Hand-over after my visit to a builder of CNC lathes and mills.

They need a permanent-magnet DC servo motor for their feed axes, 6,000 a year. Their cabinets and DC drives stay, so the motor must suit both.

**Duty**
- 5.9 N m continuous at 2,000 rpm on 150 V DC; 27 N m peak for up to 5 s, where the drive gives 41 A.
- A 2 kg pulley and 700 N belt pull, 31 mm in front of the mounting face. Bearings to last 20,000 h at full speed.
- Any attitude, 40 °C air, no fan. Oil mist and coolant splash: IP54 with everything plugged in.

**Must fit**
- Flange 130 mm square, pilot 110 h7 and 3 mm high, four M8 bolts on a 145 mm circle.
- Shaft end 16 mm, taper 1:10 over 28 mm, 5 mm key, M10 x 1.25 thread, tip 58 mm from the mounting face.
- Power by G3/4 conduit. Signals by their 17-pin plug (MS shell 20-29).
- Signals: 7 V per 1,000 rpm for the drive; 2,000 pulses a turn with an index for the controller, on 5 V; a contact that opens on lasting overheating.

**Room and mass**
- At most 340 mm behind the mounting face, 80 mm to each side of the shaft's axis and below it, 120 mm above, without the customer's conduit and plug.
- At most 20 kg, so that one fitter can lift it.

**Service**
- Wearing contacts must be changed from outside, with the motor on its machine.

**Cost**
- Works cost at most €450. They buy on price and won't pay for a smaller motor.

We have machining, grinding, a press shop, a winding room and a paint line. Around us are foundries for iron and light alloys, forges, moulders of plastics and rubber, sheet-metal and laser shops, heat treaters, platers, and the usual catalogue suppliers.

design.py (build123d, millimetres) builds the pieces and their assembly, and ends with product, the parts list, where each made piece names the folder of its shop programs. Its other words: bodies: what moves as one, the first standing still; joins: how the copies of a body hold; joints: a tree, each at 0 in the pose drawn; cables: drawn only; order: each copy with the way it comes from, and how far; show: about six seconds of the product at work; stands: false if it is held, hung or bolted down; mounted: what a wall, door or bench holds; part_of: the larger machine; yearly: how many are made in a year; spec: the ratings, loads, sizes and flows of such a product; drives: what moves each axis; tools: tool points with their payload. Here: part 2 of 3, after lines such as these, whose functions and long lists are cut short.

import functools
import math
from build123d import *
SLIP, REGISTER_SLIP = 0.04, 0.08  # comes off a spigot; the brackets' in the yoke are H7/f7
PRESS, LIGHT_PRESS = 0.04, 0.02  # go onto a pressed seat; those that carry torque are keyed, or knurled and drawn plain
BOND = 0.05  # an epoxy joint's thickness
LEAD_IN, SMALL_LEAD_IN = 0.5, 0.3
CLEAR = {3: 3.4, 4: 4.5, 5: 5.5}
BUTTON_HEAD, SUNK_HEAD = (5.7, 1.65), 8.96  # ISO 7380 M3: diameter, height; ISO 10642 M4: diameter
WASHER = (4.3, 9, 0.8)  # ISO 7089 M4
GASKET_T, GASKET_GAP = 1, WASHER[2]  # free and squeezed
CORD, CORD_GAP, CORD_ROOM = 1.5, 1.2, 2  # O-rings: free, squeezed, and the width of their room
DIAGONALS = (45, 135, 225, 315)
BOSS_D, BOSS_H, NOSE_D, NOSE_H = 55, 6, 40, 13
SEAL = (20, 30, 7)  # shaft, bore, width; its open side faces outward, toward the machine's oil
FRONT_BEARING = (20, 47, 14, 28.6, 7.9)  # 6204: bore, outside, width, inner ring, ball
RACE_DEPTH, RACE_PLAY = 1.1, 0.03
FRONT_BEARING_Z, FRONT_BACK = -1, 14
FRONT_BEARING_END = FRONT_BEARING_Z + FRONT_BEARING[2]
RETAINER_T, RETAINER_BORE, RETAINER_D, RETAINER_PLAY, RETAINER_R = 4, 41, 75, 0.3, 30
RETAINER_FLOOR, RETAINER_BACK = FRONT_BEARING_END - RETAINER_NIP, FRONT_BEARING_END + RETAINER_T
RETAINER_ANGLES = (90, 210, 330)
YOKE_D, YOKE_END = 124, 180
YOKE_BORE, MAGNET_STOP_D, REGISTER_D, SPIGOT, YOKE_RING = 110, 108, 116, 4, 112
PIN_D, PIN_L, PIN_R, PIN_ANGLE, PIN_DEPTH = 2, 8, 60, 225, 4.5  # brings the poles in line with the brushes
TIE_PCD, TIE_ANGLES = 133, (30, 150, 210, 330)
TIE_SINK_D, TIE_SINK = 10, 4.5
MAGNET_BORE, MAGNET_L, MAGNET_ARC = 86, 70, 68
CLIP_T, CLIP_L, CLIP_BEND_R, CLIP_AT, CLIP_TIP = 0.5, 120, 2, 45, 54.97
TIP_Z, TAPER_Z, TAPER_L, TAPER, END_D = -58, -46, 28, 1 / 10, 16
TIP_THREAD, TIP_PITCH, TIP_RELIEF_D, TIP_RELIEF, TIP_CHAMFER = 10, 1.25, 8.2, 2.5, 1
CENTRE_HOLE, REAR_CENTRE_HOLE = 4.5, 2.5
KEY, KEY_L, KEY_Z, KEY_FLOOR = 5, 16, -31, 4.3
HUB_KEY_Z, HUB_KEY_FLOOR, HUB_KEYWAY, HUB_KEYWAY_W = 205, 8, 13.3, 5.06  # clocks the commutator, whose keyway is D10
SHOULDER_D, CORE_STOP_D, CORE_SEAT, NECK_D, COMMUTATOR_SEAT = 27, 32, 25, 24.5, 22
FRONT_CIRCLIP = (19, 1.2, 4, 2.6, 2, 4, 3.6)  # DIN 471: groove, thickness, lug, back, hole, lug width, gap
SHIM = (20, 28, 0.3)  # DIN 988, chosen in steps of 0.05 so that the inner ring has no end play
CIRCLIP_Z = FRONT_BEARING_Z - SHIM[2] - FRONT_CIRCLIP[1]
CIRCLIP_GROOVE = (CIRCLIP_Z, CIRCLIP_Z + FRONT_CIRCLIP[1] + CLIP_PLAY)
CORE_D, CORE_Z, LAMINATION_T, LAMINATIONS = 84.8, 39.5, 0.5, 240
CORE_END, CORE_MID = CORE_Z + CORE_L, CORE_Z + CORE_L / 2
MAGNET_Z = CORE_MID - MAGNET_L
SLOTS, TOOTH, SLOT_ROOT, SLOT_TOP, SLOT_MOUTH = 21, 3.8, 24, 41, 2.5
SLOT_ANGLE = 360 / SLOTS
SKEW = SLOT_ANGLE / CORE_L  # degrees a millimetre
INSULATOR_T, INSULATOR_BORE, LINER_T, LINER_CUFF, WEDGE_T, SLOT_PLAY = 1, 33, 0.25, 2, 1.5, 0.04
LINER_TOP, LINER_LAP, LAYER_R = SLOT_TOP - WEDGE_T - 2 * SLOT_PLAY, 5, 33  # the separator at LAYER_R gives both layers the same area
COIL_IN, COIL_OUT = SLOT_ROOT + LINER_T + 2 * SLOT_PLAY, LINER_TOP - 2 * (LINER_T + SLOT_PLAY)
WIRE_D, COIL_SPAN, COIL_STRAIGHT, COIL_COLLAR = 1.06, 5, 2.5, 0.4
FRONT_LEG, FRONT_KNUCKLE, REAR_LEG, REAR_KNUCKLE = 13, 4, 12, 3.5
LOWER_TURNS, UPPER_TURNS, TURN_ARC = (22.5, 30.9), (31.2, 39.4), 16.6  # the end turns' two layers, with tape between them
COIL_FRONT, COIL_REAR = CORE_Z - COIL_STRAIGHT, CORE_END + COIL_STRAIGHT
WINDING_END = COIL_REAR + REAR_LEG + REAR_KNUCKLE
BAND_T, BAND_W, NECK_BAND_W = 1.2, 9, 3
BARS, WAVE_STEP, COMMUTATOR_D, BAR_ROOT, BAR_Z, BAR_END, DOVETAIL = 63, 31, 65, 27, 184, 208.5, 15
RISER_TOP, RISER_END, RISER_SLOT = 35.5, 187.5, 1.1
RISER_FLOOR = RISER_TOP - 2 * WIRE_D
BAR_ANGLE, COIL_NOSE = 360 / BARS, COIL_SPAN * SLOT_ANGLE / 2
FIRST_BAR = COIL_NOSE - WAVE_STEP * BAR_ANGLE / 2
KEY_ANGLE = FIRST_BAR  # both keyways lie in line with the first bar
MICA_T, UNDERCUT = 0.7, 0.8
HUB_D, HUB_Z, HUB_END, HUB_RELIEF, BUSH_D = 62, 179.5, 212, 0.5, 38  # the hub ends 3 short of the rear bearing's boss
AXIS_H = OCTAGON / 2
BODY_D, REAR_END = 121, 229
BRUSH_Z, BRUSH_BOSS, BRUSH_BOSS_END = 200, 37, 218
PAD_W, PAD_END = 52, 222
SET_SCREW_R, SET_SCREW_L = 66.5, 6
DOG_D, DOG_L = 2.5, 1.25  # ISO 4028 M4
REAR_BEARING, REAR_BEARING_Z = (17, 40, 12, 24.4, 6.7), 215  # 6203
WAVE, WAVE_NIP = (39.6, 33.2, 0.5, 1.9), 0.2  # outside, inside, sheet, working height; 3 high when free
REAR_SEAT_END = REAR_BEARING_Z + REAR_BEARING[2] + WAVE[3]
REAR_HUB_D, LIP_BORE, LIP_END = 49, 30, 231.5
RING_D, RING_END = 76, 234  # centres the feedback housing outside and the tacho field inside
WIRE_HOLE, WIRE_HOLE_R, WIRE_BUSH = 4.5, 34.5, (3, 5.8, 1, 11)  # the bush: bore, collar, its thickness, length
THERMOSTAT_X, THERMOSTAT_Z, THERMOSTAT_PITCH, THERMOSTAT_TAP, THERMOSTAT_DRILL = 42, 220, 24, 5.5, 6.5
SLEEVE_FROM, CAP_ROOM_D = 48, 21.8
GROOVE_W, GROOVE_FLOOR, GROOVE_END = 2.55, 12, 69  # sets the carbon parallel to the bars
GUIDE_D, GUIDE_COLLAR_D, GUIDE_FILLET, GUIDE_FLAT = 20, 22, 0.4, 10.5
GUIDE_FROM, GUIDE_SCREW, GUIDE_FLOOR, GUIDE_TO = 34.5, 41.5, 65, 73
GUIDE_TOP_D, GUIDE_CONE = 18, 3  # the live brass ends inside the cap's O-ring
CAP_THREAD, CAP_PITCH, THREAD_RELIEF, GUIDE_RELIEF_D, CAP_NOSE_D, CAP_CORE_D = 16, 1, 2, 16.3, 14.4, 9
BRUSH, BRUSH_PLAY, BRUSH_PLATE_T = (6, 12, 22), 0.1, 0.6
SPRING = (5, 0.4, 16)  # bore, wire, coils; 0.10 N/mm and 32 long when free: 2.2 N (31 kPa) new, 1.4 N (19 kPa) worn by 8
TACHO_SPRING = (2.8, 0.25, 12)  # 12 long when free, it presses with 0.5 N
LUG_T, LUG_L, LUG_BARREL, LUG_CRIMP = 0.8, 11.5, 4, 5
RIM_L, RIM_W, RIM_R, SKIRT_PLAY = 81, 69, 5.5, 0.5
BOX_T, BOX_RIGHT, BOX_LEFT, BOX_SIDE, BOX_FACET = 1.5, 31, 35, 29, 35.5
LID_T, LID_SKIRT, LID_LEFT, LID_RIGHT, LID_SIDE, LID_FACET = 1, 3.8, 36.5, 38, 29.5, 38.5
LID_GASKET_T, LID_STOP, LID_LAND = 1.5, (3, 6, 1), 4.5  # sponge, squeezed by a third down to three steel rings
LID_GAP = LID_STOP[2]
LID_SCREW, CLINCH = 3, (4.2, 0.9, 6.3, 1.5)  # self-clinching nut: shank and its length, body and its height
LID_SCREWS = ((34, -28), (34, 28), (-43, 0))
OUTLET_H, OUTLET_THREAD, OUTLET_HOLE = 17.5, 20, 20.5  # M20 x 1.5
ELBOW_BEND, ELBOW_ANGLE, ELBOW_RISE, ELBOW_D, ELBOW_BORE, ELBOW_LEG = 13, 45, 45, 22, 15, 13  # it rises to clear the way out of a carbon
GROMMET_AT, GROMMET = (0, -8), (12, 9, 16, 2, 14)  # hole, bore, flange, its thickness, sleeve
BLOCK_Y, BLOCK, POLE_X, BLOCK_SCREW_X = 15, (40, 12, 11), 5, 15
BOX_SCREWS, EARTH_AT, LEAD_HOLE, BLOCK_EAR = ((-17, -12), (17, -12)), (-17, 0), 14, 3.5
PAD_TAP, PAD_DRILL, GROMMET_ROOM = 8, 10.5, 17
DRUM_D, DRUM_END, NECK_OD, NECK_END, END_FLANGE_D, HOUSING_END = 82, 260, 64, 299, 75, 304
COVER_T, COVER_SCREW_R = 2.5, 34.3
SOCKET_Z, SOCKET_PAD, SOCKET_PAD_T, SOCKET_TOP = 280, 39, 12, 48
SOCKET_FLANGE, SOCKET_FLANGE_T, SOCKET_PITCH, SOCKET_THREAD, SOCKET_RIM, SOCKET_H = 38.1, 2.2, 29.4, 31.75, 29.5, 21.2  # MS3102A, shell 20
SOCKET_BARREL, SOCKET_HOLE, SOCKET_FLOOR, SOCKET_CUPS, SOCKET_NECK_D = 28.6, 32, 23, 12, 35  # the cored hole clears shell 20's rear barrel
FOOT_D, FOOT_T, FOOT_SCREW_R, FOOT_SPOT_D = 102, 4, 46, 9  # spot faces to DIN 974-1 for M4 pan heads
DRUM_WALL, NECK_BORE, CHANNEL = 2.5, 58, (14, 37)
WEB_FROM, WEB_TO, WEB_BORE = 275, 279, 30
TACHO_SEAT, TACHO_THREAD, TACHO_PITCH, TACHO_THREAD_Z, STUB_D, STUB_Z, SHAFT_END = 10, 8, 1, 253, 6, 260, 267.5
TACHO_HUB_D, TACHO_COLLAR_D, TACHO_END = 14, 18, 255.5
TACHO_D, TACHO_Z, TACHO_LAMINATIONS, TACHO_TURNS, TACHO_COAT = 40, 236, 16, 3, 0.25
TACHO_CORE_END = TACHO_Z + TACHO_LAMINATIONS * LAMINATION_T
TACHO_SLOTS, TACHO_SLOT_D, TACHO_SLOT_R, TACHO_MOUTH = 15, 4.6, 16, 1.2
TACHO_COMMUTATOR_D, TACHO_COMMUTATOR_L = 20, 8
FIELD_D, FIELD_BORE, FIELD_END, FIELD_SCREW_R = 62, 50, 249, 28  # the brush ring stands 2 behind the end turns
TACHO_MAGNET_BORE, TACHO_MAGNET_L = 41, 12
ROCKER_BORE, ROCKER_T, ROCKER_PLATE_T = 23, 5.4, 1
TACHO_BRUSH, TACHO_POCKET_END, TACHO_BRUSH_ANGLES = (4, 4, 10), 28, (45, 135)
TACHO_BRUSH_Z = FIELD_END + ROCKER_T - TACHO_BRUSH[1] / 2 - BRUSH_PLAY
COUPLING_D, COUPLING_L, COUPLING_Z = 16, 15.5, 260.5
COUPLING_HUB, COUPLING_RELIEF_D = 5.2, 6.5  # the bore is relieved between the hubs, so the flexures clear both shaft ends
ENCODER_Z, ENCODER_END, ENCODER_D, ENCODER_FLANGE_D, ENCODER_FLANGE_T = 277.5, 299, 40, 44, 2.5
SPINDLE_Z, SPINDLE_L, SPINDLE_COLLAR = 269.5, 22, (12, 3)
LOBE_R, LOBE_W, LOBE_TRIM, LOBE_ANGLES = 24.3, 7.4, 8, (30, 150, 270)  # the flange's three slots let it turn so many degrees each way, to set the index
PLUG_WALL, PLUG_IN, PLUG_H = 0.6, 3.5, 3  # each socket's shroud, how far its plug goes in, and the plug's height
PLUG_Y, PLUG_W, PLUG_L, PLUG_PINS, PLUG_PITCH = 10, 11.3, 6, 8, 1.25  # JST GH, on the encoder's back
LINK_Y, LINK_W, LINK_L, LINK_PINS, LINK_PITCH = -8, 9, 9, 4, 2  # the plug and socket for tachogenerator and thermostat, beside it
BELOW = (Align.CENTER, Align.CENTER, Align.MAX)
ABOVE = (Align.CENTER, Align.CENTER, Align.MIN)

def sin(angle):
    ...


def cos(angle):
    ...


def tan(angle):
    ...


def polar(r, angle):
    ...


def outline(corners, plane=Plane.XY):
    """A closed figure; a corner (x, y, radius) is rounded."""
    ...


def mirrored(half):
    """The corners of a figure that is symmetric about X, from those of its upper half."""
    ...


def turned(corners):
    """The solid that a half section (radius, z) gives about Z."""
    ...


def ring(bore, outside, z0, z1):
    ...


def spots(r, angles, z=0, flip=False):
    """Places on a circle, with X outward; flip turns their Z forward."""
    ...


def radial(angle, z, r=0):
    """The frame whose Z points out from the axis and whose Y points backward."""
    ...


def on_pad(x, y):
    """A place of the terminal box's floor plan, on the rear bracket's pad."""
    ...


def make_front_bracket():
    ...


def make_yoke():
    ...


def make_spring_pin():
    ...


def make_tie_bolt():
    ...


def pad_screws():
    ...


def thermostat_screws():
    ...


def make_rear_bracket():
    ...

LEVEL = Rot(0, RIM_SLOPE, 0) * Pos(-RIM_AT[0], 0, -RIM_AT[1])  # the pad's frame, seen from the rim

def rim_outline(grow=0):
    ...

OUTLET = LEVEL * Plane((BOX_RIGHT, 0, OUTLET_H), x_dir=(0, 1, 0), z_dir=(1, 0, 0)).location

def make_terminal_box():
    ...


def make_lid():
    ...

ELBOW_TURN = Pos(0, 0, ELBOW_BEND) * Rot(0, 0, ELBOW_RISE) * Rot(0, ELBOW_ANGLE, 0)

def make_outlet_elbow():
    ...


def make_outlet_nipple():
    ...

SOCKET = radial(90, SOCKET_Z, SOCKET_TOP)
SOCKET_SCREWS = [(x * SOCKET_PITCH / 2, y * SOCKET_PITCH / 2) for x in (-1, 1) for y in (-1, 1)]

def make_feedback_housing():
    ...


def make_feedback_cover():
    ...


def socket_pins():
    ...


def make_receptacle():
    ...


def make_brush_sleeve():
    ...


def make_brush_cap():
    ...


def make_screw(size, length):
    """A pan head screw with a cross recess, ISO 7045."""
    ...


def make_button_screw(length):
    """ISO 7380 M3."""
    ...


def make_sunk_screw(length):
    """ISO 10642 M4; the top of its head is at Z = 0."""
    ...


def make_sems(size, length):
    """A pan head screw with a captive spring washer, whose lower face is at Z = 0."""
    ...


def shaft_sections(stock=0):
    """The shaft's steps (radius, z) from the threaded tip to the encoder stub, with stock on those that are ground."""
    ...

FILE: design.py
def make_shaft():
    steps = [corner for section in shaft_sections().values() for corner in section]
    with BuildPart() as shaft:
        add(turned([(0, TIP_Z + CENTRE_HOLE / 2 / tan(30)), (CENTRE_HOLE / 2, TIP_Z), *steps, (REAR_CENTRE_HOLE / 2, SHAFT_END), (0, SHAFT_END - REAR_CENTRE_HOLE / 2 / tan(30))]))
        add(ring(TIP_RELIEF_D, END_D, TAPER_Z - TIP_RELIEF, TAPER_Z), mode=Mode.SUBTRACT)
        add(ring(FRONT_CIRCLIP[0], SHOULDER_D, *CIRCLIP_GROOVE), mode=Mode.SUBTRACT)
        for floor, z in ((KEY_FLOOR, KEY_Z), (HUB_KEY_FLOOR, HUB_KEY_Z)):
            with BuildSketch(Plane((floor, 0, z), x_dir=(0, 0, 1), z_dir=(1, 0, 0))):
                SlotOverall(KEY_L, KEY)
            extrude(amount=END_D, mode=Mode.SUBTRACT)
    return shaft.part


def make_shaft_seal():
    r, h, w = SEAL[0] / 2, (SEAL[1] - SEAL[0]) / 2, SEAL[2]
    case = [(0.9, 0), (1, 0.1), (1, 0.9), (0.93, 1), (0.76, 1), (0.72, 0.95), (0.72, 0.28)]
    lip = [(0.3, 0.28), (0.25, 0.42), (0.3, 0.56), (0.3, 0.76), (0.36, 0.8), (0.36, 0.88), (0.3, 0.95), (0.23, 0.95), (0, 0.72), (0.18, 0.28), (0, 0.1), (0, 0.04), (0.16, 0.1), (0.22, 0)]
    with BuildPart() as seal:
        add(turned([*[(r + a * h, b * w) for a, b in case], *[(r + a * w, b * w) for a, b in lip]]))
    return seal.part


def make_key():
    with BuildPart() as key:
        with BuildSketch():
            SlotOverall(KEY_L, KEY)
        extrude(amount=KEY)
        chamfer(key.edges().filter_by(Plane.XY), 0.3)
    return key.part


# ---- Bearings and what holds them
def ball_track(width, shoulder, ball, play=0):
    """The room that a bearing's balls run through."""
    with BuildPart() as track:
        with Locations((0, 0, width / 2)):
            Torus((shoulder + ball) / 2 - RACE_DEPTH, ball / 2 + play)
    return track.part


def make_inner_ring(bore, outside, width, shoulder, ball):
    with BuildPart() as inner:
        add(ring(bore, shoulder, 0, width))
        add(ball_track(width, shoulder, ball, RACE_PLAY), mode=Mode.SUBTRACT)
    return inner.part


def make_outer_ring(bore, outside, width, shoulder, ball):
    # Shields, cage and balls are drawn in one with it
    with BuildPart() as outer:
        add(ring(shoulder + 0.6, outside, 0, width))
        chamfer(outer.edges().filter_by(GeomType.CIRCLE).group_by(SortBy.RADIUS)[-1], 0.3)
        add(ball_track(width, shoulder, ball))
    return outer.part


def make_circlip(groove, thick, lug, back, hole, wide, gap):
    inner, across = groove / 2, gap / 2 + wide / 2
    down = math.sqrt((inner + lug - hole) ** 2 - across**2)
    with BuildPart() as clip:
        with BuildSketch() as flat:
            with Locations((0, 0.2 * back)):
                Circle(inner + 0.8 * back)
            with Locations((-across, -0.6 * inner), (across, -0.6 * inner)):
                Rectangle(wide, inner + lug, align=(Align.CENTER, Align.MAX))
            Circle(inner + lug, mode=Mode.INTERSECT)
            Circle(inner, mode=Mode.SUBTRACT)
            Rectangle(gap, inner + 2 * lug, align=(Align.CENTER, Align.MAX), mode=Mode.SUBTRACT)
            fillet(flat.vertices(), 0.15 * back)
            with Locations((-across, -down), (across, -down)):
                Circle(hole / 2, mode=Mode.SUBTRACT)
        extrude(amount=thick)
    return clip.part


def make_wave_washer():
    outside, inside, sheet, high = WAVE
    rims = [Edge.make_spline([(*polar(d / 2, a), (high + WAVE_NIP - sheet) / 2 * (1 + cos(3 * a)) - WAVE_NIP) for a in range(0, 360, 10)], periodic=True) for d in (inside, outside)]
    with BuildPart() as washer:
        extrude(Face.make_surface_from_curves(*rims), amount=sheet, dir=(0, 0, 1))
    return washer.part


def make_bearing_retainer():
    with BuildPart() as retainer:
        add(ring(RETAINER_BORE, RETAINER_D, 0, RETAINER_T))
        with Locations(spots(RETAINER_R, RETAINER_ANGLES, RETAINER_T)):
            CounterSinkHole(CLEAR[4] / 2, SUNK_HEAD / 2, counter_sink_angle=90)
    return retainer.part


def make_o_ring(bore):
    with BuildPart() as o_ring:
        Torus((bore + CORD) / 2, CORD / 2)
    return o_ring.part


# ---- Field
def make_magnet(bore, outside, length, arc):
    with BuildPart() as magnet:
        revolve(outline([(bore / 2, 0), (outside / 2 - BOND, 0), (outside / 2 - BOND, length), (bore / 2, length)], Plane.XZ.rotated((0, 0, -arc / 2))), Axis.Z, arc)
        chamfer(magnet.edges().filter_by(Axis.Z).filter_by(lambda e: math.hypot(e.center().X, e.center().Y) < bore / 2 + 0.1), (outside - bore) / 20)
    return magnet.part


CLIP_SPREAD = (90 - MAGNET_ARC) / 2


def make_magnet_clip():
    a, t = CLIP_SPREAD, CLIP_T
    tip, back = polar(CLIP_TIP, a), CLIP_AT + t
    outside = mirrored([tip, (CLIP_AT, CLIP_AT * tan(a), CLIP_BEND_R + t)])
    inside = mirrored([(tip[0] + t * sin(a), tip[1] - t * cos(a)), (back, back * tan(a) - t / cos(a), CLIP_BEND_R)])
    with BuildPart() as clip:
        extrude(outline([*outside, *reversed(inside)]), CLIP_L / 2, both=True)
    return clip.part


# ---- Armature
def slot_side(x, inset=0):
    """Half the width of a slot between parallel teeth, x from the axis."""
    return x * tan(SLOT_ANGLE / 2) - (TOOTH / 2 + inset) / cos(SLOT_ANGLE / 2)


def slot_corners():
    return mirrored([(SLOT_ROOT, slot_side(SLOT_ROOT), 0.8), (SLOT_TOP, slot_side(SLOT_TOP)), (SLOT_TOP, SLOT_MOUTH / 2), (CORE_D / 2 + 1, SLOT_MOUTH / 2)])


def slotted_disc(bore, slot):
    with BuildSketch() as disc:
        Circle(CORE_D / 2)
        Circle(bore / 2, mode=Mode.SUBTRACT)
        with PolarLocations(0, SLOTS):
            add(outline(slot), mode=Mode.SUBTRACT)
    return disc.sketch


def make_lamination():
    with BuildPart() as lamination:
        extrude(slotted_disc(CORE_SEAT, slot_corners()), LAMINATION_T)
    return lamination.part


def insulator_corners():
    """An end insulator's slot is open at the top, and a little wider for the skew."""
    return mirrored([(SLOT_ROOT, slot_side(SLOT_ROOT, -0.05), 0.8), (CORE_D / 2 + 1, slot_side(CORE_D / 2 + 1, -0.05))])


def make_end_insulator():
    with BuildPart() as insulator:
        extrude(slotted_disc(INSULATOR_BORE, insulator_corners()), INSULATOR_T)
    return insulator.part


def skew(z):
    return SKEW * (z - CORE_MID)


def twisted(section, z0, z1, start, end):
    """A section that turns about Z from the angle start to end as it runs from z0 to z1."""
    return Solid.extrude_linear_with_rotation((Pos(0, 0, z0) * Rot(0, 0, start) * section).face(), (0, 0, z0), (0, 0, z1 - z0), end - start)


def in_slot(corners, beyond, slot=0):
    """What lies along a skewed slot and stands out of the core by beyond."""
    z0, z1 = CORE_Z - beyond, CORE_END + beyond
    return twisted(outline(corners), z0, z1, slot * SLOT_ANGLE + skew(z0), slot * SLOT_ANGLE + skew(z1))


def make_slot_liner():
    """A U whose two edges are folded over each other under the wedge, once the slot is wound."""
    def skin(inset, first, second):
        root, lap = SLOT_ROOT + inset, LINER_LAP / 2
        return [(first, -lap), (first, slot_side(first, inset)), (root, slot_side(root, inset), 0.8 - inset), (root, -slot_side(root, inset), 0.8 - inset), (second, -slot_side(second, inset)), (second, lap)]
    under = LINER_TOP - LINER_T - SLOT_PLAY
    with BuildPart() as liner:
        add(in_slot([*skin(SLOT_PLAY, LINER_TOP, under), *reversed(skin(SLOT_PLAY + LINER_T, LINER_TOP - LINER_T, under - LINER_T))], LINER_CUFF))
    return liner.part


def make_slot_separator():
    with BuildPart() as separator:
        add(in_slot(mirrored([(x, slot_side(x, LINER_T + 2 * SLOT_PLAY)) for x in (LAYER_R - LINER_T / 2, LAYER_R + LINER_T / 2)]), LINER_CUFF))
    return separator.part


def make_slot_wedge():
    with BuildPart() as wedge:
        add(in_slot(mirrored([(x, slot_side(x, SLOT_PLAY)) for x in (SLOT_TOP - WEDGE_T - SLOT_PLAY, SLOT_TOP - SLOT_PLAY)]), INSULATOR_T))
    return wedge.part


BAR_TOP = math.sqrt((COMMUTATOR_D / 2) ** 2 - ((COMMUTATOR_D / 2) * tan(BAR_ANGLE / 2) - MICA_T / 2) ** 2)
UPPER_LEAD_R, LOWER_LEAD_R = UPPER_TURNS[1] + SLOT_PLAY + WIRE_D / 2, LOWER_TURNS[0] - SLOT_PLAY - WIRE_D / 2
NECK_BAND_Z = BAR_Z - NECK_BAND_W


def turn_section(inner, outer, corner=0):
    """An end turn's section, which takes nearly a whole slot pitch."""
    with BuildSketch() as section:
        Circle(outer)
        Circle(inner, mode=Mode.SUBTRACT)
        add(outline([(0, 0), polar(2 * outer, -TURN_ARC / 2), polar(2 * outer, TURN_ARC / 2)]), mode=Mode.INTERSECT)
        if corner:
            fillet(section.vertices(), corner)
    return section.sketch


def lead_tail(upper):
    """A lead's way (radius, z) from behind the end turns into its riser; the start of one coil lies on the end of another."""
    w, z = WIRE_D, WINDING_END + LEAD_IN
    if upper:
        r = UPPER_LEAD_R + w / 2
        return [(r, WINDING_END), (r, z + w), (RISER_TOP, NECK_BAND_Z), (RISER_TOP, RISER_END), (RISER_TOP - w, RISER_END), (RISER_TOP - w, NECK_BAND_Z - 0.8), (r - w, z), (r - w, WINDING_END)]
    r = LOWER_LEAD_R - w / 2
    return [(r, WINDING_END), (r, z + w), (RISER_FLOOR, z + w), (RISER_FLOOR, RISER_END), (RISER_FLOOR + w, RISER_END), (RISER_FLOOR + w, z), (r + w, z), (r + w, WINDING_END)]


def lead(upper, start, end):
    """One wire: it winds over or under the end turns from the angle start to its bar at end; its tail is drawn square."""
    r = UPPER_LEAD_R if upper else LOWER_LEAD_R
    slant = math.hypot(1, r * math.radians(end - start) / (WINDING_END - COIL_REAR))
    with BuildPart() as wire:
        with BuildSketch(mode=Mode.PRIVATE) as section:
            with Locations((r, 0)):
                Ellipse(WIRE_D / 2 - 0.01, slant * WIRE_D / 2)
        add(twisted(section.sketch, COIL_REAR, WINDING_END, start, end))
        extrude(outline(lead_tail(upper), Plane.XZ.rotated((0, 0, end))), WIRE_D / 2, both=True)
    return wire.part


def make_armature_coil():
    """Three coils of seven turns, laid in wire by wire: they start in the top of one slot, and end in the bottom of the fifth and 31 bars on."""
    inset, gap, straight = LINER_T + 2 * SLOT_PLAY, LINER_T / 2 + SLOT_PLAY, COIL_STRAIGHT - COIL_COLLAR
    front, rear = skew(COIL_FRONT), skew(COIL_REAR)
    layers = ((0, (LAYER_R + gap, COIL_OUT), UPPER_TURNS, FIRST_BAR), (COIL_SPAN, (COIL_IN, LAYER_R - gap), LOWER_TURNS, FIRST_BAR + WAVE_STEP * BAR_ANGLE))
    with BuildPart() as coil:
        for slot, side, turns, bar in layers:
            upper, angle = slot == 0, slot * SLOT_ANGLE
            add(in_slot(mirrored([(x, slot_side(x, inset), 0.6) for x in side]), straight, slot))
            collar = turn_section(side[0], UPPER_LEAD_R + WIRE_D / 2 + SLOT_PLAY) if upper else turn_section(LOWER_LEAD_R - WIRE_D / 2 - SLOT_PLAY, turns[1] + SLOT_PLAY)
            extrude(Pos(0, 0, COIL_REAR) * Rot(0, 0, angle + rear) * collar, COIL_COLLAR, dir=(0, 0, -1))
            collar = turn_section(side[0], turns[1]) if upper else turn_section(*turns)
            extrude(Pos(0, 0, COIL_FRONT) * Rot(0, 0, angle + front) * collar, COIL_COLLAR, dir=(0, 0, 1))
            add(twisted(turn_section(*turns, 1.5), COIL_FRONT - FRONT_LEG, COIL_FRONT, COIL_NOSE + front, angle + front))
            add(twisted(turn_section(*turns, 1.5), COIL_REAR, COIL_REAR + REAR_LEG, angle + rear, COIL_NOSE + rear))
            with PolarLocations(0, 3, -BAR_ANGLE, 3 * BAR_ANGLE):
                add(lead(upper, angle + rear, bar))
        for z, turn, rise in ((COIL_FRONT - FRONT_LEG, front, -FRONT_KNUCKLE), (COIL_REAR + REAR_LEG, rear, REAR_KNUCKLE)):
            with BuildPart(mode=Mode.PRIVATE) as knuckle:
                revolve(outline([(LOWER_TURNS[0], z), (UPPER_TURNS[1], z), (UPPER_TURNS[1], z + rise, 3), (LOWER_TURNS[0], z + rise, 3)], Plane.XZ), Axis.Z, TURN_ARC)
            add(Rot(0, 0, COIL_NOSE + turn - TURN_ARC / 2) * knuckle.part)
    return coil.part


def make_band(bore, width):
    with BuildPart() as band:
        add(ring(bore, bore + 2 * BAND_T, 0, width))
    return band.part


def bar_section():
    return mirrored([(x, x * tan(BAR_ANGLE / 2) - MICA_T / 2 / cos(BAR_ANGLE / 2)) for x in (BAR_ROOT, RISER_TOP)])


def bar_front(r):
    """A bar is longer at its root, so the hub holds it."""
    return r, BAR_Z - (RISER_TOP - r) * tan(DOVETAIL)


def bar_rear(r):
    return r, BAR_END + (BAR_TOP - r) * tan(DOVETAIL)


def bar_side(track, riser):
    return [bar_front(riser), bar_front(BAR_ROOT), bar_rear(BAR_ROOT), bar_rear(track), (track, RISER_END), (riser, RISER_END)]


def make_commutator_bar():
    with BuildPart() as bar:
        extrude(outline(bar_section(), Plane.XY.offset(HUB_Z)), HUB_END - HUB_Z)
        extrude(outline(bar_side(BAR_TOP, RISER_TOP), Plane.XZ), 3, both=True, mode=Mode.INTERSECT)
        with Locations((RISER_FLOOR, 0, HUB_Z)):  # the riser's slot
            Box(RISER_TOP, RISER_SLOT, HUB_END - HUB_Z, align=(Align.MIN, Align.CENTER, Align.MIN), mode=Mode.SUBTRACT)
    return bar.part


def make_mica():
    with BuildPart() as mica:
        extrude(outline(bar_side(COMMUTATOR_D / 2 - UNDERCUT, RISER_TOP), Plane.XZ), MICA_T / 2, both=True)
    return mica.part


def hub_rim():
    """The hub's rear rim, from its end to a relief behind the bars."""
    lip = bar_rear(HUB_D / 2 - HUB_RELIEF)
    return [(HUB_D / 2, HUB_END), (HUB_D / 2, lip[1] + HUB_RELIEF / tan(DOVETAIL + 10)), lip]


def hub_section(front, rear):
    """The moulding between the bush and the bars, from the corners of its two rims."""
    return [(BUSH_D / 2, HUB_Z), *front, bar_front(BAR_ROOT), bar_rear(BAR_ROOT), *rear[::-1], (BUSH_D / 2, HUB_END)]


def hub_ledge():
    """The hub's front rim, on which the band presses the leads, with a relief before the risers."""
    lip = bar_front(RISER_FLOOR - HUB_RELIEF)
    return [(RISER_FLOOR, HUB_Z), (RISER_FLOOR, lip[1] - HUB_RELIEF / tan(DOVETAIL + 10)), lip]


def make_commutator_hub():
    with BuildPart() as hub:
        add(turned(hub_section(hub_ledge(), hub_rim())))
    return hub.part


def bush_bore():
    return [(COMMUTATOR_SEAT / 2 + LEAD_IN, HUB_Z), (COMMUTATOR_SEAT / 2, HUB_Z + LEAD_IN), (COMMUTATOR_SEAT / 2, HUB_END)]


def make_commutator_bush():
    """The steel core that the hub is moulded on; it takes the press fit and the key."""
    with BuildPart() as bush:
        add(turned([*bush_bore(), (BUSH_D / 2, HUB_END), (BUSH_D / 2, HUB_Z)]))
        with Locations((0, 0, HUB_Z)):
            Box(HUB_KEYWAY, HUB_KEYWAY_W, HUB_END - HUB_Z, align=(Align.MIN, Align.CENTER, Align.MIN), mode=Mode.SUBTRACT)
    return bush.part


# ---- Brush gear
def guide_outside():
    return [(GUIDE_COLLAR_D / 2 - LEAD_IN, GUIDE_FROM), (GUIDE_COLLAR_D / 2, GUIDE_FROM + LEAD_IN), (GUIDE_COLLAR_D / 2, SLEEVE_FROM), (GUIDE_D / 2, SLEEVE_FROM, GUIDE_FILLET),
            (GUIDE_D / 2, GUIDE_TO - GUIDE_CONE), (GUIDE_TOP_D / 2, GUIDE_TO)]


LUG_SEAT = Pos(0, -GUIDE_FLAT, GUIDE_SCREW) * Rot(90, 0, 0)


def make_brush_guide():
    thread, relief = CAP_THREAD / 2, GUIDE_RELIEF_D / 2
    with BuildPart() as guide:
        add(turned([(0, GUIDE_FROM), *guide_outside(), (thread, GUIDE_TO), (thread, GUIDE_FLOOR + THREAD_RELIEF), (relief, GUIDE_FLOOR + THREAD_RELIEF), (relief, GUIDE_FLOOR), (0, GUIDE_FLOOR)]))
        Box(BRUSH[0] + BRUSH_PLAY, BRUSH[1] + BRUSH_PLAY, GUIDE_TO, align=ABOVE, mode=Mode.SUBTRACT)
        with Locations(LUG_SEAT):
            Box(GUIDE_COLLAR_D, GUIDE_COLLAR_D, 3, align=ABOVE, mode=Mode.SUBTRACT)
            Hole(1.5, GUIDE_FLAT)  # M3
    return guide.part


def make_carbon(size, commutator):
    with BuildPart() as carbon:
        with Locations((0, 0, commutator / 2 + size[2])):
            Box(size[0], size[1], size[2] + 1, align=BELOW)
        chamfer(carbon.edges().group_by(Axis.Z)[-1], 0.4)
        Cylinder(commutator / 2, 2 * size[1], rotation=(90, 0, 0), mode=Mode.SUBTRACT)
    return carbon.part


def make_brush_spring(bore, wire, coils, z0, z1):
    rise = z1 - z0 - wire
    with BuildPart() as spring:
        with BuildLine():
            coil = Helix(rise / coils, rise, (bore + wire) / 2, center=(0, 0, z0 + wire / 2))
        with BuildSketch(Plane(origin=coil @ 0, z_dir=coil % 0)):
            Circle(wire / 2)
        sweep(is_frenet=True)
    return spring.part


def make_brush_end(plate, neck, z0, z1):
    """The end plate at z1, with the neck that the spring sits on and the braid that runs to the carbon at z0."""
    with BuildPart() as end:
        with BuildSketch(Plane.XY.offset(z1)):
            RectangleRounded(*plate, 1)
        extrude(amount=BRUSH_PLATE_T)
        with Locations((0, 0, z0)):
            Cylinder(plate[0] / 8, z1 - z0, align=ABOVE)
        with Locations((0, 0, z1)):
            Cylinder(neck / 2, neck / 2, align=BELOW)
    return end.part


def make_lug(size):
    palm = size + 0.2
    with BuildPart() as lug:
        with BuildSketch():
            Circle(palm)
            Rectangle(LUG_L - 4, LUG_BARREL - 1, align=(Align.MIN, Align.CENTER))
            Circle(size / 2 + 0.1, mode=Mode.SUBTRACT)
        extrude(amount=LUG_T)
        with BuildSketch(Plane.YZ.offset(LUG_L)):
            with Locations((0, LUG_BARREL / 2 + 0.1)):
                Circle(LUG_BARREL / 2)
                Circle(LUG_BARREL / 2 - 0.5, mode=Mode.SUBTRACT)
        extrude(amount=-LUG_CRIMP)
    return lug.part


def make_set_screw():
    with BuildPart() as screw:
        add(turned([(0, 0), (2, 0), (2, DOG_L + 0.5 - SET_SCREW_L), (DOG_D / 2, DOG_L - SET_SCREW_L), (DOG_D / 2, -SET_SCREW_L), (0, -SET_SCREW_L)]))
        with BuildSketch():
            RegularPolygon(1, 6, major_radius=False)
        extrude(amount=-2.5, mode=Mode.SUBTRACT)
    return screw.part


def make_wire_bush():
    bore, collar, thick, length = WIRE_BUSH
    with BuildPart() as bush:
        add(turned([(bore / 2, thick), (collar / 2, thick, 0.4), (collar / 2, 0), (WIRE_HOLE / 2, 0), (WIRE_HOLE / 2, -length, 0.4), (bore / 2, -length)]))
    return bush.part


def make_thermostat():
    """A half-inch snap disc switch on its bracket; its sensing face is at Z = 0."""
    with BuildPart() as switch:
        add(turned([(0, 0), (8.5, 0, 0.5), (8.5, 2.1), (7.4, 2.1), (7.4, 11, 0.4), (0, 11)]))
        with BuildSketch():
            SlotCenterToCenter(THERMOSTAT_PITCH, 8, rotation=90)
            with Locations((0, -THERMOSTAT_PITCH / 2), (0, THERMOSTAT_PITCH / 2)):
                Circle(CLEAR[3] / 2, mode=Mode.SUBTRACT)
        extrude(amount=0.7)
        with Locations((0, -6, 11), (0, 6, 11)):
            Box(6.3, 0.8, 9, align=ABOVE)
    return switch.part


# ---- In the terminal box
def box_gasket_holes():
    """Each screw's hole holds a washer, so that the box is clamped on steel and the rubber squeezed by a fifth."""
    return [(GROMMET_AT, GROMMET_ROOM), *[(at, WASHER[1]) for at in pad_screws()]]


def box_gasket_corners():
    return [(x * (PAD_W / 2 - 2), y, 3) for x, y in ((-1, YOKE_END - BRUSH_Z), (1, YOKE_END - BRUSH_Z), (1, PAD_END - BRUSH_Z), (-1, PAD_END - BRUSH_Z))]


def make_box_gasket():
    with BuildPart() as gasket:
        extrude(outline(box_gasket_corners()), GASKET_T)
        for at, d in box_gasket_holes():
            with Locations(at):
                Hole(d / 2)
    return gasket.part


def lid_gasket_window():
    """It follows the box's mouth, and passes inside the three stops."""
    x, y, cut = RIM_L / 2 - LID_LAND, RIM_W / 2 - LID_LAND, 13
    return mirrored([(-x, y, 5), (x - cut, y, 4), (x, y - cut, 4)])


def make_lid_gasket():
    with BuildPart() as gasket:
        extrude(rim_outline(), LID_GASKET_T)
        extrude(outline(lid_gasket_window()), LID_GASKET_T, mode=Mode.SUBTRACT)
        with Locations(LID_SCREWS):
            Hole(LID_STOP[1] / 2)
    return gasket.part


def make_grommet():
    hole, bore, flange, thick = (*(d / 2 for d in GROMMET[:3]), GROMMET[3])
    with BuildPart() as grommet:
        add(turned([(bore, thick, 0.4), (flange, thick, 0.8), (flange, 0), (hole, 0), (hole, -BOX_T), (flange, -BOX_T), (flange, -BOX_T - thick, 0.8),
                    (hole, -BOX_T - thick), (hole, -GROMMET[4]), (bore, -GROMMET[4], 0.8)]))
    return grommet.part


TERMINAL = (8.4, 10, 7)


def make_terminal_block():
    length, depth, high = BLOCK
    with BuildPart() as block:
        with BuildSketch():
            RectangleRounded(length, depth, 3)
        extrude(amount=BLOCK_EAR)
        Box(4 * POLE_X + 1.4, depth, high + 6, align=ABOVE)
        with Locations((-POLE_X, 0, high), (POLE_X, 0, high)):
            Box(2 * POLE_X - 1.4, depth, 6, align=ABOVE, mode=Mode.SUBTRACT)
            Box(*TERMINAL, align=BELOW, mode=Mode.SUBTRACT)
        with Locations((-BLOCK_SCREW_X, 0), (BLOCK_SCREW_X, 0)):
            Hole(CLEAR[4] / 2)
    return block.part


def make_terminal():
    with BuildPart() as terminal:
        Box(*TERMINAL, align=BELOW)
        Hole(2)  # M4
    return terminal.part


def make_washer(bore, outside, thick):
    with BuildPart() as washer:
        add(ring(bore, outside, 0, thick))
    return washer.part


def make_clinch_nut():
    shank, long, body, high = CLINCH
    with BuildPart() as nut:
        add(turned([(LID_SCREW / 2, -long), (shank / 2, -long), (shank / 2, 0), (body / 2, 0), (body / 2, high), (LID_SCREW / 2, high)]))
    return nut.part


def make_nut(thread, across, high):
    with BuildPart() as nut:
        with BuildSketch():
            RegularPolygon(across / 2, 6, major_radius=False)
            Circle(thread / 2, mode=Mode.SUBTRACT)
        extrude(amount=high)
    return nut.part


def make_receptacle_gasket():
    with BuildPart() as gasket:
        with BuildSketch():
            RectangleRounded(SOCKET_FLANGE, SOCKET_FLANGE, 3.5)
            Circle(SOCKET_BARREL / 2 + 0.2, mode=Mode.SUBTRACT)
            with Locations(SOCKET_SCREWS):
                Circle(1.6, mode=Mode.SUBTRACT)
        extrude(amount=GASKET_T)
    return gasket.part


# ---- Tachogenerator
def tacho_hub_outside():
    seat = (TACHO_HUB_D + PRESS) / 2
    return [(TACHO_COLLAR_D / 2, REAR_END), (TACHO_COLLAR_D / 2, TACHO_Z), (seat, TACHO_Z), (seat, TACHO_END - 1), (seat - LEAD_IN, TACHO_END)]


def make_tacho_hub():
    with BuildPart() as hub:
        add(turned([(TACHO_SEAT / 2, REAR_END), *tacho_hub_outside(), (TACHO_SEAT / 2, TACHO_END)]))
    return hub.part


def make_tacho_lamination():
    with BuildPart() as lamination:
        with BuildSketch():
            Circle(TACHO_D / 2)
            Circle(TACHO_HUB_D / 2, mode=Mode.SUBTRACT)
            with PolarLocations(TACHO_SLOT_R, TACHO_SLOTS):
                Circle(TACHO_SLOT_D / 2, mode=Mode.SUBTRACT)
                Rectangle(TACHO_D / 2 + 1 - TACHO_SLOT_R, TACHO_MOUTH, align=(Align.MIN, Align.CENTER), mode=Mode.SUBTRACT)
        extrude(amount=LAMINATION_T)
    return lamination.part

def make_tacho_insulation():
    """Epoxy powder, fused onto both ends of the core and into its slots."""
    with BuildPart() as coat:
        for z, bore, thick in ((TACHO_Z - TACHO_COAT, TACHO_COLLAR_D + 0.2, TACHO_COAT), (TACHO_CORE_END, TACHO_HUB_D + 0.2, TACHO_COAT)):
            add(ring(bore, TACHO_D, z, z + thick))
        for inset, mode in ((0, Mode.ADD), (TACHO_COAT, Mode.SUBTRACT)):
            with BuildSketch(Plane.XY.offset(TACHO_Z - TACHO_COAT)):
                with PolarLocations(TACHO_SLOT_R, TACHO_SLOTS):
                    Circle(TACHO_SLOT_D / 2 - inset)
                    Rectangle(TACHO_D / 2 + 1 - TACHO_SLOT_R, TACHO_MOUTH - 2 * inset, align=(Align.MIN, Align.CENTER))
                Circle(TACHO_D / 2 + inset, mode=Mode.INTERSECT)
            extrude(amount=TACHO_CORE_END - TACHO_Z + 2 * TACHO_COAT, mode=mode)
    return coat.part


def make_tacho_winding():
    # Fifteen wave-wound coils with a lead to each bar, drawn as one body
    outer, front, rear = TACHO_D / 2 - 1, TACHO_Z - TACHO_TURNS, TACHO_CORE_END + TACHO_TURNS
    first, last = TACHO_Z - TACHO_COAT, TACHO_CORE_END + TACHO_COAT
    with BuildPart() as winding:
        add(turned([(11, front, 2), (outer, front, 2), (outer, first), (11, first)]))
        add(turned([(8.5, last), (outer, last), (outer, rear, 2), (8.5, rear)]))
        with Locations((0, 0, first)):
            with PolarLocations(TACHO_SLOT_R, TACHO_SLOTS):
                Cylinder(TACHO_SLOT_D / 2 - TACHO_COAT - 0.05, last - first, align=ABOVE)
    return winding.part


def make_tacho_commutator():
    with BuildPart() as commutator:
        with BuildSketch(Plane.XY.offset(TACHO_CORE_END + TACHO_TURNS)):
            Circle(TACHO_COMMUTATOR_D / 2)
            Circle(TACHO_HUB_D / 2, mode=Mode.SUBTRACT)
            with PolarLocations(TACHO_COMMUTATOR_D / 2, TACHO_SLOTS):
                Rectangle(2, 0.4, mode=Mode.SUBTRACT)
        extrude(amount=TACHO_COMMUTATOR_L)
    return commutator.part


def make_tacho_field_ring():
    outside = (FIELD_D - SLIP) / 2
    with BuildPart() as field:
        add(turned([(FIELD_BORE / 2, LIP_END), (outside - LEAD_IN, LIP_END), (outside, LIP_END + LEAD_IN), (outside, FIELD_END), (FIELD_BORE / 2, FIELD_END)]))
        with Locations(spots(FIELD_SCREW_R, (0, 180), FIELD_END)):
            Hole(CLEAR[3] / 2)
    return field.part


def make_tacho_brush_ring():
    wide, deep = TACHO_BRUSH[0] + 2 * BRUSH_PLAY, TACHO_BRUSH[1] + 2 * BRUSH_PLAY
    with BuildPart() as rocker:
        add(turned([(ROCKER_BORE / 2, 0), (FIELD_D / 2, 0), (FIELD_D / 2 - 0.1, ROCKER_T), (ROCKER_BORE / 2 + 0.1, ROCKER_T)]))
        for length, width, depth in ((TACHO_POCKET_END, wide, deep), (FIELD_D / 2 + 1, 1.8, 3)):  # a brush's pocket, and the notch for its wire
            with BuildSketch(Plane.XY.offset(ROCKER_T)):
                with Locations(spots(5, TACHO_BRUSH_ANGLES)):
                    Rectangle(length - 5, width, align=(Align.MIN, Align.CENTER))
            extrude(amount=-depth, taper=0.7, mode=Mode.SUBTRACT)
        with Locations(spots(FIELD_SCREW_R - 0.2, (0, 180))):
            Cone(CLEAR[3] / 2 + 0.1, CLEAR[3] / 2 + 0.2, ROCKER_T, align=ABOVE, mode=Mode.SUBTRACT)
    return rocker.part


def make_tacho_brush_plate():
    with BuildPart() as plate:
        add(ring(ROCKER_BORE, FIELD_D, 0, ROCKER_PLATE_T))
        with Locations(spots(FIELD_SCREW_R, (0, 180))):
            Hole(CLEAR[3] / 2)
    return plate.part


# ---- Encoder
def make_coupling():
    """The rear clamp screw is reached through the receptacle's opening."""
    with BuildPart() as coupling:
        add(ring(STUB_D, COUPLING_D, 0, COUPLING_L))
        with Locations((0, 0, COUPLING_L / 2)):
            Cylinder(COUPLING_RELIEF_D / 2, COUPLING_L - 2 * COUPLING_HUB, mode=Mode.SUBTRACT)
        for k in range(4):  # the flexures
            with Locations(Rot(0, 0, 90 * k) * Pos(-5.5, 0, 5.5 + 1.5 * k)):
                Box(COUPLING_D, COUPLING_D + 1, 0.6, align=(Align.MIN, Align.CENTER, Align.CENTER), mode=Mode.SUBTRACT)
        for z, side in ((COUPLING_HUB / 2, 1), (COUPLING_L - COUPLING_HUB / 2, -1)):  # each hub's slit and clamp screw
            with Locations((side * 5.5, 0, z)):
                Box(7, 0.6, COUPLING_HUB, mode=Mode.SUBTRACT)
                with Locations(Pos(0, 5, 0) * Rot(90, 0, 0)):
                    Cylinder(2.1, 5, mode=Mode.SUBTRACT)
                    Cylinder(1.9, 2.5, align=ABOVE)
                Cylinder(1, 6, rotation=(90, 0, 0))
    return coupling.part


BOARD_SOCKET = Plane((0, PLUG_Y, ENCODER_END + PLUG_WALL + PLUG_H / 2), x_dir=(1, 0, 0), z_dir=(0, 1, 0)).location
LINK_SOCKET = Plane((0, LINK_Y, ENCODER_END + PLUG_WALL + PLUG_H / 2), x_dir=(0, -1, 0), z_dir=(1, 0, 0)).location


def plug_section(width):
    """Two corners are cut, so that it goes in one way only."""
    x, y, cut = width / 2, PLUG_H / 2, 0.7
    return outline([(-x, -y), (x, -y), (x, y - cut), (x - cut, y), (cut - x, y), (-x, y - cut)])


def make_socket(width, length):
    """Its mouth is at Z = 0."""
    with BuildPart() as socket:
        Box(width + 2 * PLUG_WALL, PLUG_H + 2 * PLUG_WALL, length, align=BELOW)
        extrude(plug_section(width), PLUG_IN, dir=(0, 0, -1), mode=Mode.SUBTRACT)
    return socket.part


def make_plug(width):
    with BuildPart() as plug:
        extrude(Pos(0, 0, -PLUG_IN) * plug_section(width), PLUG_L, dir=(0, 0, 1))
        chamfer(plug.edges().group_by(Axis.Z)[0], 0.2)
        with Locations((0, 0, PLUG_L - PLUG_IN)):
            Box(width + 2 * PLUG_WALL, PLUG_H, 1, align=BELOW)  # grip
    return plug.part


def make_encoder_body():
    pilot, bore, c = (WEB_BORE - SLIP) / 2, STUB_D / 2 + 0.03, SMALL_LEAD_IN
    flange, face = ENCODER_FLANGE_D / 2, WEB_TO + ENCODER_FLANGE_T
    room, end = SPINDLE_COLLAR[0] / 2 + 0.2, SPINDLE_Z + SPINDLE_L
    inside = [(0, end + 0.05), (room, end + 0.05), (room, end - SPINDLE_COLLAR[1] - 0.05), (bore, end - SPINDLE_COLLAR[1] - 0.05), (bore, ENCODER_Z)]
    with BuildPart() as body:
        add(turned([(pilot - c, ENCODER_Z), (pilot, ENCODER_Z + c), (pilot, WEB_TO), (flange, WEB_TO), (flange, face), (ENCODER_D / 2, face),
                    (ENCODER_D / 2, ENCODER_END, 1), (0, ENCODER_END), *inside]))
        for width, mode in ((LOBE_W, Mode.ADD), (CLEAR[3], Mode.SUBTRACT)):
            with BuildSketch(Plane.XY.offset(WEB_TO)):
                for angle in LOBE_ANGLES:
                    with BuildLine(mode=Mode.PRIVATE):
                        trim = CenterArc((0, 0), LOBE_R, angle - LOBE_TRIM, 2 * LOBE_TRIM)
                    SlotArc(trim, width)
            extrude(amount=ENCODER_FLANGE_T, dir=(0, 0, 1), mode=mode)
        add(BOARD_SOCKET * make_socket(PLUG_W, PLUG_L))
    return body.part


def make_encoder_spindle():
    r, c, collar, end = STUB_D / 2, SMALL_LEAD_IN, SPINDLE_COLLAR[0] / 2, SPINDLE_Z + SPINDLE_L
    with BuildPart() as spindle:
        add(turned([(0, SPINDLE_Z), (r - c, SPINDLE_Z), (r, SPINDLE_Z + c), (r, end - SPINDLE_COLLAR[1]), (collar, end - SPINDLE_COLLAR[1]), (collar, end), (0, end)]))
    return spindle.part


# ---- Places
MOTOR = Plane((0, 0, AXIS_H), x_dir=(-1, 0, 0), z_dir=(0, 1, 0)).location
PAD = MOTOR * on_pad(0, 0)
FLOOR = PAD * Pos(0, 0, GASKET_GAP + BOX_T)
RIM = PAD * LEVEL.inverse()
SQUEEZE = Pos(0, 0, (GASKET_GAP - GASKET_T) / 2)
HOLDERS = [MOTOR * radial(a, BRUSH_Z) for a in DIAGONALS]
TACHO_HOLDERS = [MOTOR * radial(a, TACHO_BRUSH_Z) for a in TACHO_BRUSH_ANGLES]
SLOT_PLACES = [MOTOR * Rot(0, 0, k * SLOT_ANGLE) for k in range(SLOTS)]
BAR_PLACES = [MOTOR * Rot(0, 0, FIRST_BAR + k * BAR_ANGLE) for k in range(BARS)]
POLES = [FLOOR * Pos(x, BLOCK_Y, BLOCK[2]) for x in (-POLE_X, POLE_X)]
# The motor's lugs lie face down, their barrels beyond the block's edge: the supply's lugs lie flat on them, back to back, and point into the free front half of the box
TERMINAL_LUGS = [pole * Pos(0, 0, LUG_T) * Rot(0, 0, -90) * Rot(180, 0, 0) for pole in POLES]
# Each guide's first lug, then the links' lugs on the upper two
BRUSH_LUGS = [HOLDERS[k] * LUG_SEAT * Pos(0, 0, lift * LUG_T) * Rot(0, 0, turn) for k, lift, turn in ((0, 0, 0), (1, 0, 180), (2, 0, 0), (3, 0, 180), (0, 1, 180), (1, 1, 0))]
CARBON_TOP, TACHO_CARBON_TOP = COMMUTATOR_D / 2 + BRUSH[2], TACHO_COMMUTATOR_D / 2 + TACHO_BRUSH[2]
TACHO_PLATE_AT = TACHO_POCKET_END - 0.05 - BRUSH_PLATE_T


def at(z):
    return MOTOR * Pos(0, 0, z)


def in_core(z, thick):
    """The place of a sheet of the skewed core."""
    return at(z) * Rot(0, 0, skew(z + thick / 2))


def copies(piece, places):
    return [place * piece for place in places]


def on_axis(places):
    return [MOTOR * place for place in places]


if __name__ == "__main__":
    assembly = Compound(children=[
        MOTOR * make_front_bracket(),  # Front bracket-1
        MOTOR * make_yoke(),  # Yoke-1
        MOTOR * make_rear_bracket(),  # Rear bracket-1
        MOTOR * spots(PIN_R, [PIN_ANGLE], YOKE_END + PIN_DEPTH - PIN_L)[0] * make_spring_pin(),  # Yoke pin-1
        *copies(make_o_ring(YOKE_RING), [at(FRONT_BACK + CORD_GAP / 2), at(YOKE_END - SPIGOT - CORD_GAP / 2)]),  # Yoke O-ring
        *copies(make_tie_bolt(), on_axis(spots(TIE_PCD / 2, TIE_ANGLES, TIE_SINK, flip=True))),  # Tie bolt
        at(SEAL[2] - NOSE_H) * Rot(180, 0, 0) * make_shaft_seal(),  # Shaft seal-1
        at(FRONT_BEARING_Z) * make_inner_ring(*FRONT_BEARING),  # Front bearing inner-1
        at(FRONT_BEARING_Z) * make_outer_ring(*FRONT_BEARING),  # Front bearing outer-1
        at(FRONT_BEARING_Z - SHIM[2]) * make_washer(*SHIM),  # Bearing shim-1
        at(CIRCLIP_Z) * make_circlip(*FRONT_CIRCLIP),  # Front circlip-1
        at(FRONT_BEARING_END) * make_bearing_retainer(),  # Bearing retainer-1
        *copies(make_sunk_screw(10), on_axis(spots(RETAINER_R, RETAINER_ANGLES, RETAINER_BACK))),  # Retainer screw
        at(REAR_BEARING_Z) * make_inner_ring(*REAR_BEARING),  # Rear bearing inner-1
        at(REAR_BEARING_Z) * make_outer_ring(*REAR_BEARING),  # Rear bearing outer-1
        at(REAR_SEAT_END - WAVE[3]) * make_wave_washer(),  # Wave washer-1
        *copies(make_magnet(MAGNET_BORE, YOKE_BORE, MAGNET_L, MAGNET_ARC), [at(z) * Rot(0, 0, a) for z in (MAGNET_Z, CORE_MID) for a in DIAGONALS]),  # Magnet
        *copies(make_magnet_clip(), [at(CORE_MID) * Rot(0, 0, a + 45) for a in DIAGONALS]),  # Magnet clip
        MOTOR * Rot(0, 0, KEY_ANGLE) * make_shaft(),  # Shaft-1
        *copies(make_key(), [MOTOR * radial(KEY_ANGLE, z, floor) * Rot(0, 0, 90) for z, floor in ((KEY_Z, KEY_FLOOR), (HUB_KEY_Z, HUB_KEY_FLOOR))]),  # Key
        *copies(make_lamination(), [in_core(CORE_Z + k * LAMINATION_T, LAMINATION_T) for k in range(LAMINATIONS)]),  # Lamination
        *copies(make_end_insulator(), [in_core(z, INSULATOR_T) for z in (CORE_Z - INSULATOR_T, CORE_END)]),  # End insulator
        *copies(make_slot_liner(), SLOT_PLACES),  # Slot liner
        *copies(make_slot_separator(), SLOT_PLACES),  # Slot separator
        *copies(make_armature_coil(), SLOT_PLACES),  # Armature coil
        *copies(make_slot_wedge(), SLOT_PLACES),  # Slot wedge
        at(COIL_FRONT - FRONT_LEG) * make_band(2 * UPPER_TURNS[1], BAND_W),  # End turn band-1
        at(WINDING_END - BAND_W) * make_band(2 * UPPER_LEAD_R + WIRE_D, BAND_W),  # Lead band-1
        at(NECK_BAND_Z) * make_band(2 * RISER_TOP, NECK_BAND_W),  # Neck band-1
        *copies(make_commutator_bar(), BAR_PLACES),  # Commutator bar
        *copies(make_mica(), [place * Rot(0, 0, BAR_ANGLE / 2) for place in BAR_PLACES]),  # Mica
        MOTOR * make_commutator_hub(),  # Commutator hub-1
        MOTOR * Rot(0, 0, KEY_ANGLE) * make_commutator_bush(),  # Commutator bush-1
        *copies(make_brush_guide(), HOLDERS),  # Brush guide
        *copies(make_brush_sleeve(), HOLDERS),  # Brush sleeve
        *copies(make_set_screw(), on_axis(spots(SET_SCREW_R, DIAGONALS, BRUSH_Z - GROOVE_FLOOR - SET_SCREW_L, flip=True))),  # Holder set screw
        *copies(make_carbon(BRUSH, COMMUTATOR_D), HOLDERS),  # Brush carbon
        *copies(make_brush_spring(*SPRING, CARBON_TOP, GUIDE_FLOOR), HOLDERS),  # Brush spring
        *copies(make_brush_end((BRUSH[0] + 1.5, BRUSH[1] + 1.5), SPRING[0], CARBON_TOP, GUIDE_FLOOR), HOLDERS),  # Brush end plate
        *copies(make_o_ring(GUIDE_TOP_D), [h * Pos(0, 0, GUIDE_TO + CORD_GAP / 2) for h in HOLDERS]),  # Cap O-ring
        *copies(make_brush_cap(), HOLDERS),  # Brush cap
        *copies(make_lug(3), BRUSH_LUGS),  # Brush lug
        *copies(make_sems(3, 6), [h * LUG_SEAT * Pos(0, 0, 2 * LUG_T) for h in HOLDERS[:2]]),  # Upper lug screw
        *copies(make_sems(3, 5), [h * LUG_SEAT * Pos(0, 0, LUG_T) for h in HOLDERS[2:]]),  # Lower lug screw
        MOTOR * Pos(THERMOSTAT_X, 0, THERMOSTAT_Z) * Rot(180, 0, 0) * make_thermostat(),  # Thermostat-1
        *copies(make_sems(3, 6), [MOTOR * place * Pos(0, 0, 0.7) for place in thermostat_screws()]),  # Thermostat screw
        at(RING_END) * Pos(0, WIRE_HOLE_R) * make_wire_bush(),  # Wire bush-1
        PAD * SQUEEZE * make_box_gasket(),  # Box gasket-1
        *copies(make_washer(*WASHER), [PAD * Pos(*p) for p in pad_screws()]),  # Gasket stop
        RIM * make_terminal_box(),  # Terminal box-1
        *copies(make_clinch_nut(), [RIM * Pos(*p, -BOX_T) * Rot(180, 0, 0) for p in LID_SCREWS]),  # Lid nut
        FLOOR * Pos(*GROMMET_AT) * make_grommet(),  # Grommet-1
        *copies(make_sems(4, 10), [FLOOR * Pos(*p) for p in BOX_SCREWS]),  # Box screw
        FLOOR * Pos(*EARTH_AT) * make_washer(*WASHER),  # Earth washer-1
        FLOOR * Pos(*EARTH_AT, WASHER[2]) * make_sems(4, 10),  # Earth screw-1
        FLOOR * Pos(0, BLOCK_Y) * make_terminal_block(),  # Terminal block-1
        *copies(make_terminal(), POLES),  # Terminal
        *copies(make_screw(4, 12), [FLOOR * Pos(x, BLOCK_Y, BLOCK_EAR) for x in (-BLOCK_SCREW_X, BLOCK_SCREW_X)]),  # Block screw
        *copies(make_lug(4), TERMINAL_LUGS),  # Terminal lug
        *copies(make_sems(4, 8), [pole * Pos(0, 0, LUG_T) for pole in POLES]),  # Terminal screw
        RIM * OUTLET * make_outlet_elbow(),  # Outlet elbow-1
        RIM * OUTLET * Pos(0, 0, CORD_GAP / 2) * make_o_ring(OUTLET_THREAD),  # Outlet O-ring-1
        RIM * OUTLET * ELBOW_TURN * Pos(0, 0, ELBOW_LEG) * make_outlet_nipple(),  # Outlet nipple-1
        RIM * OUTLET * Pos(0, 0, -BOX_T - 3) * make_nut(OUTLET_THREAD, 24, 3),  # Outlet nut-1
        RIM * Pos(0, 0, (LID_GAP - LID_GASKET_T) / 2) * make_lid_gasket(),  # Lid gasket-1
        *copies(make_washer(*LID_STOP), [RIM * Pos(*p) for p in LID_SCREWS]),  # Lid stop
        RIM * make_lid(),  # Lid-1
        *copies(make_sems(LID_SCREW, 8), [RIM * Pos(*p, LID_GAP + LID_T) for p in LID_SCREWS]),  # Lid screw
        MOTOR * make_tacho_hub(),  # Tacho hub-1
        *copies(make_tacho_lamination(), [at(TACHO_Z + k * LAMINATION_T) for k in range(TACHO_LAMINATIONS)]),  # Tacho lamination
        MOTOR * make_tacho_insulation(),  # Tacho insulation-1
        MOTOR * make_tacho_winding(),  # Tacho winding-1
        MOTOR * make_tacho_commutator(),  # Tacho commutator-1
        at(TACHO_END) * make_nut(TACHO_THREAD, 13, 4),  # Tacho nut-1
        MOTOR * make_tacho_field_ring(),  # Tacho field ring-1
        *copies(make_magnet(TACHO_MAGNET_BORE, FIELD_BORE, TACHO_MAGNET_L, MAGNET_ARC), [at((TACHO_Z + TACHO_CORE_END - TACHO_MAGNET_L) / 2) * Rot(0, 0, a) for a in DIAGONALS]),  # Tacho magnet
        at(FIELD_END) * make_tacho_brush_ring(),  # Tacho brush ring-1
        *copies(make_carbon(TACHO_BRUSH, TACHO_COMMUTATOR_D), TACHO_HOLDERS),  # Tacho carbon
        *copies(make_brush_spring(*TACHO_SPRING, TACHO_CARBON_TOP, TACHO_PLATE_AT), TACHO_HOLDERS),  # Tacho spring
        *copies(make_brush_end(TACHO_BRUSH[:2], TACHO_SPRING[0], TACHO_CARBON_TOP, TACHO_PLATE_AT), TACHO_HOLDERS),  # Tacho end plate
        at(FIELD_END + ROCKER_T) * make_tacho_brush_plate(),  # Tacho brush plate-1
        *copies(make_button_screw(30), on_axis(spots(FIELD_SCREW_R, (0, 180), FIELD_END + ROCKER_T + ROCKER_PLATE_T))),  # Tacho screw
        at(REAR_END + CORD_GAP / 2) * make_o_ring(RING_D),  # Housing O-ring-1
        MOTOR * make_feedback_housing(),  # Feedback housing-1
        *copies(make_screw(4, 10), on_axis(spots(FOOT_SCREW_R, DIAGONALS, REAR_END + FOOT_T))),  # Housing screw
        at(COUPLING_Z) * make_coupling(),  # Coupling-1
        MOTOR * make_encoder_body(),  # Encoder body-1
        MOTOR * make_encoder_spindle(),  # Encoder spindle-1
        *copies(make_sems(3, 8), on_axis(spots(LOBE_R, LOBE_ANGLES, WEB_TO + ENCODER_FLANGE_T))),  # Encoder screw
        MOTOR * BOARD_SOCKET * make_plug(PLUG_W),  # Board plug-1
        MOTOR * LINK_SOCKET * make_socket(LINK_W, LINK_L),  # Feedback socket-1
        MOTOR * LINK_SOCKET * make_plug(LINK_W),  # Feedback plug-1
        MOTOR * SOCKET * SQUEEZE * make_receptacle_gasket(),  # Receptacle gasket-1
        MOTOR * SOCKET * Pos(0, 0, GASKET_GAP) * make_receptacle(),  # Receptacle-1
        *copies(make_screw(3, 8), [MOTOR * SOCKET * Pos(*p, GASKET_GAP + SOCKET_FLANGE_T) for p in SOCKET_SCREWS]),  # Receptacle screw
        at(HOUSING_END - CORD_GAP / 2) * make_o_ring(NECK_BORE),  # Cover O-ring-1
        at(HOUSING_END) * make_feedback_cover(),  # Feedback cover-1
        *copies(make_screw(3, 6), on_axis(spots(COVER_SCREW_R, DIAGONALS, HOUSING_END + COVER_T))),  # Cover screw
    ])


# ---- Wiring
def point(place, *xyz):
    return (place * Pos(*xyz)).position


def wire(d, colour, corners):
    """A wire along straight runs between the corners, bent to a radius of 3.3 diameters."""
    ways = [(b - a).normalized() for a, b in zip(corners, corners[1:])]
    through = [(corners[0], ways[0])]
    for corner, before, after in zip(corners[1:], ways, ways[1:]):
        back = max(3.3 * d * tan(before.get_angle(after) / 2), d / 2)
        through += [(corner - before * back, before), (corner + after * back, after)]
    through.append((corners[-1], ways[-1]))
    return {"d": d, "finish": f"{colour} plastic", "through": [["stator", [round(v, 2) for v in p], [round(v, 3) for v in way]] for p, way in through]}


def from_lug(lug, run):
    return [point(lug, x, 0, LUG_BARREL / 2 + 0.1) for x in (LUG_L - 2, LUG_L + run)]


def round_axis(*stations):
    return [point(MOTOR, *polar(r, angle), z) for r, angle, z in stations]


def to_cup(pin, y):
    """The last two corners of a wire that rises from the height y into a solder cup of the receptacle."""
    x, z = socket_pins()[pin]
    return [point(MOTOR * SOCKET, x, z, y - SOCKET_TOP), point(MOTOR * SOCKET, x, z, GASKET_GAP - SOCKET_CUPS)]


def from_plug(pin):
    x = (pin - (PLUG_PINS - 1) / 2) * PLUG_PITCH
    return [point(MOTOR * BOARD_SOCKET, x, 0, run) for run in (PLUG_L - PLUG_IN, SOCKET_FLOOR + 1 - PLUG_Y)]
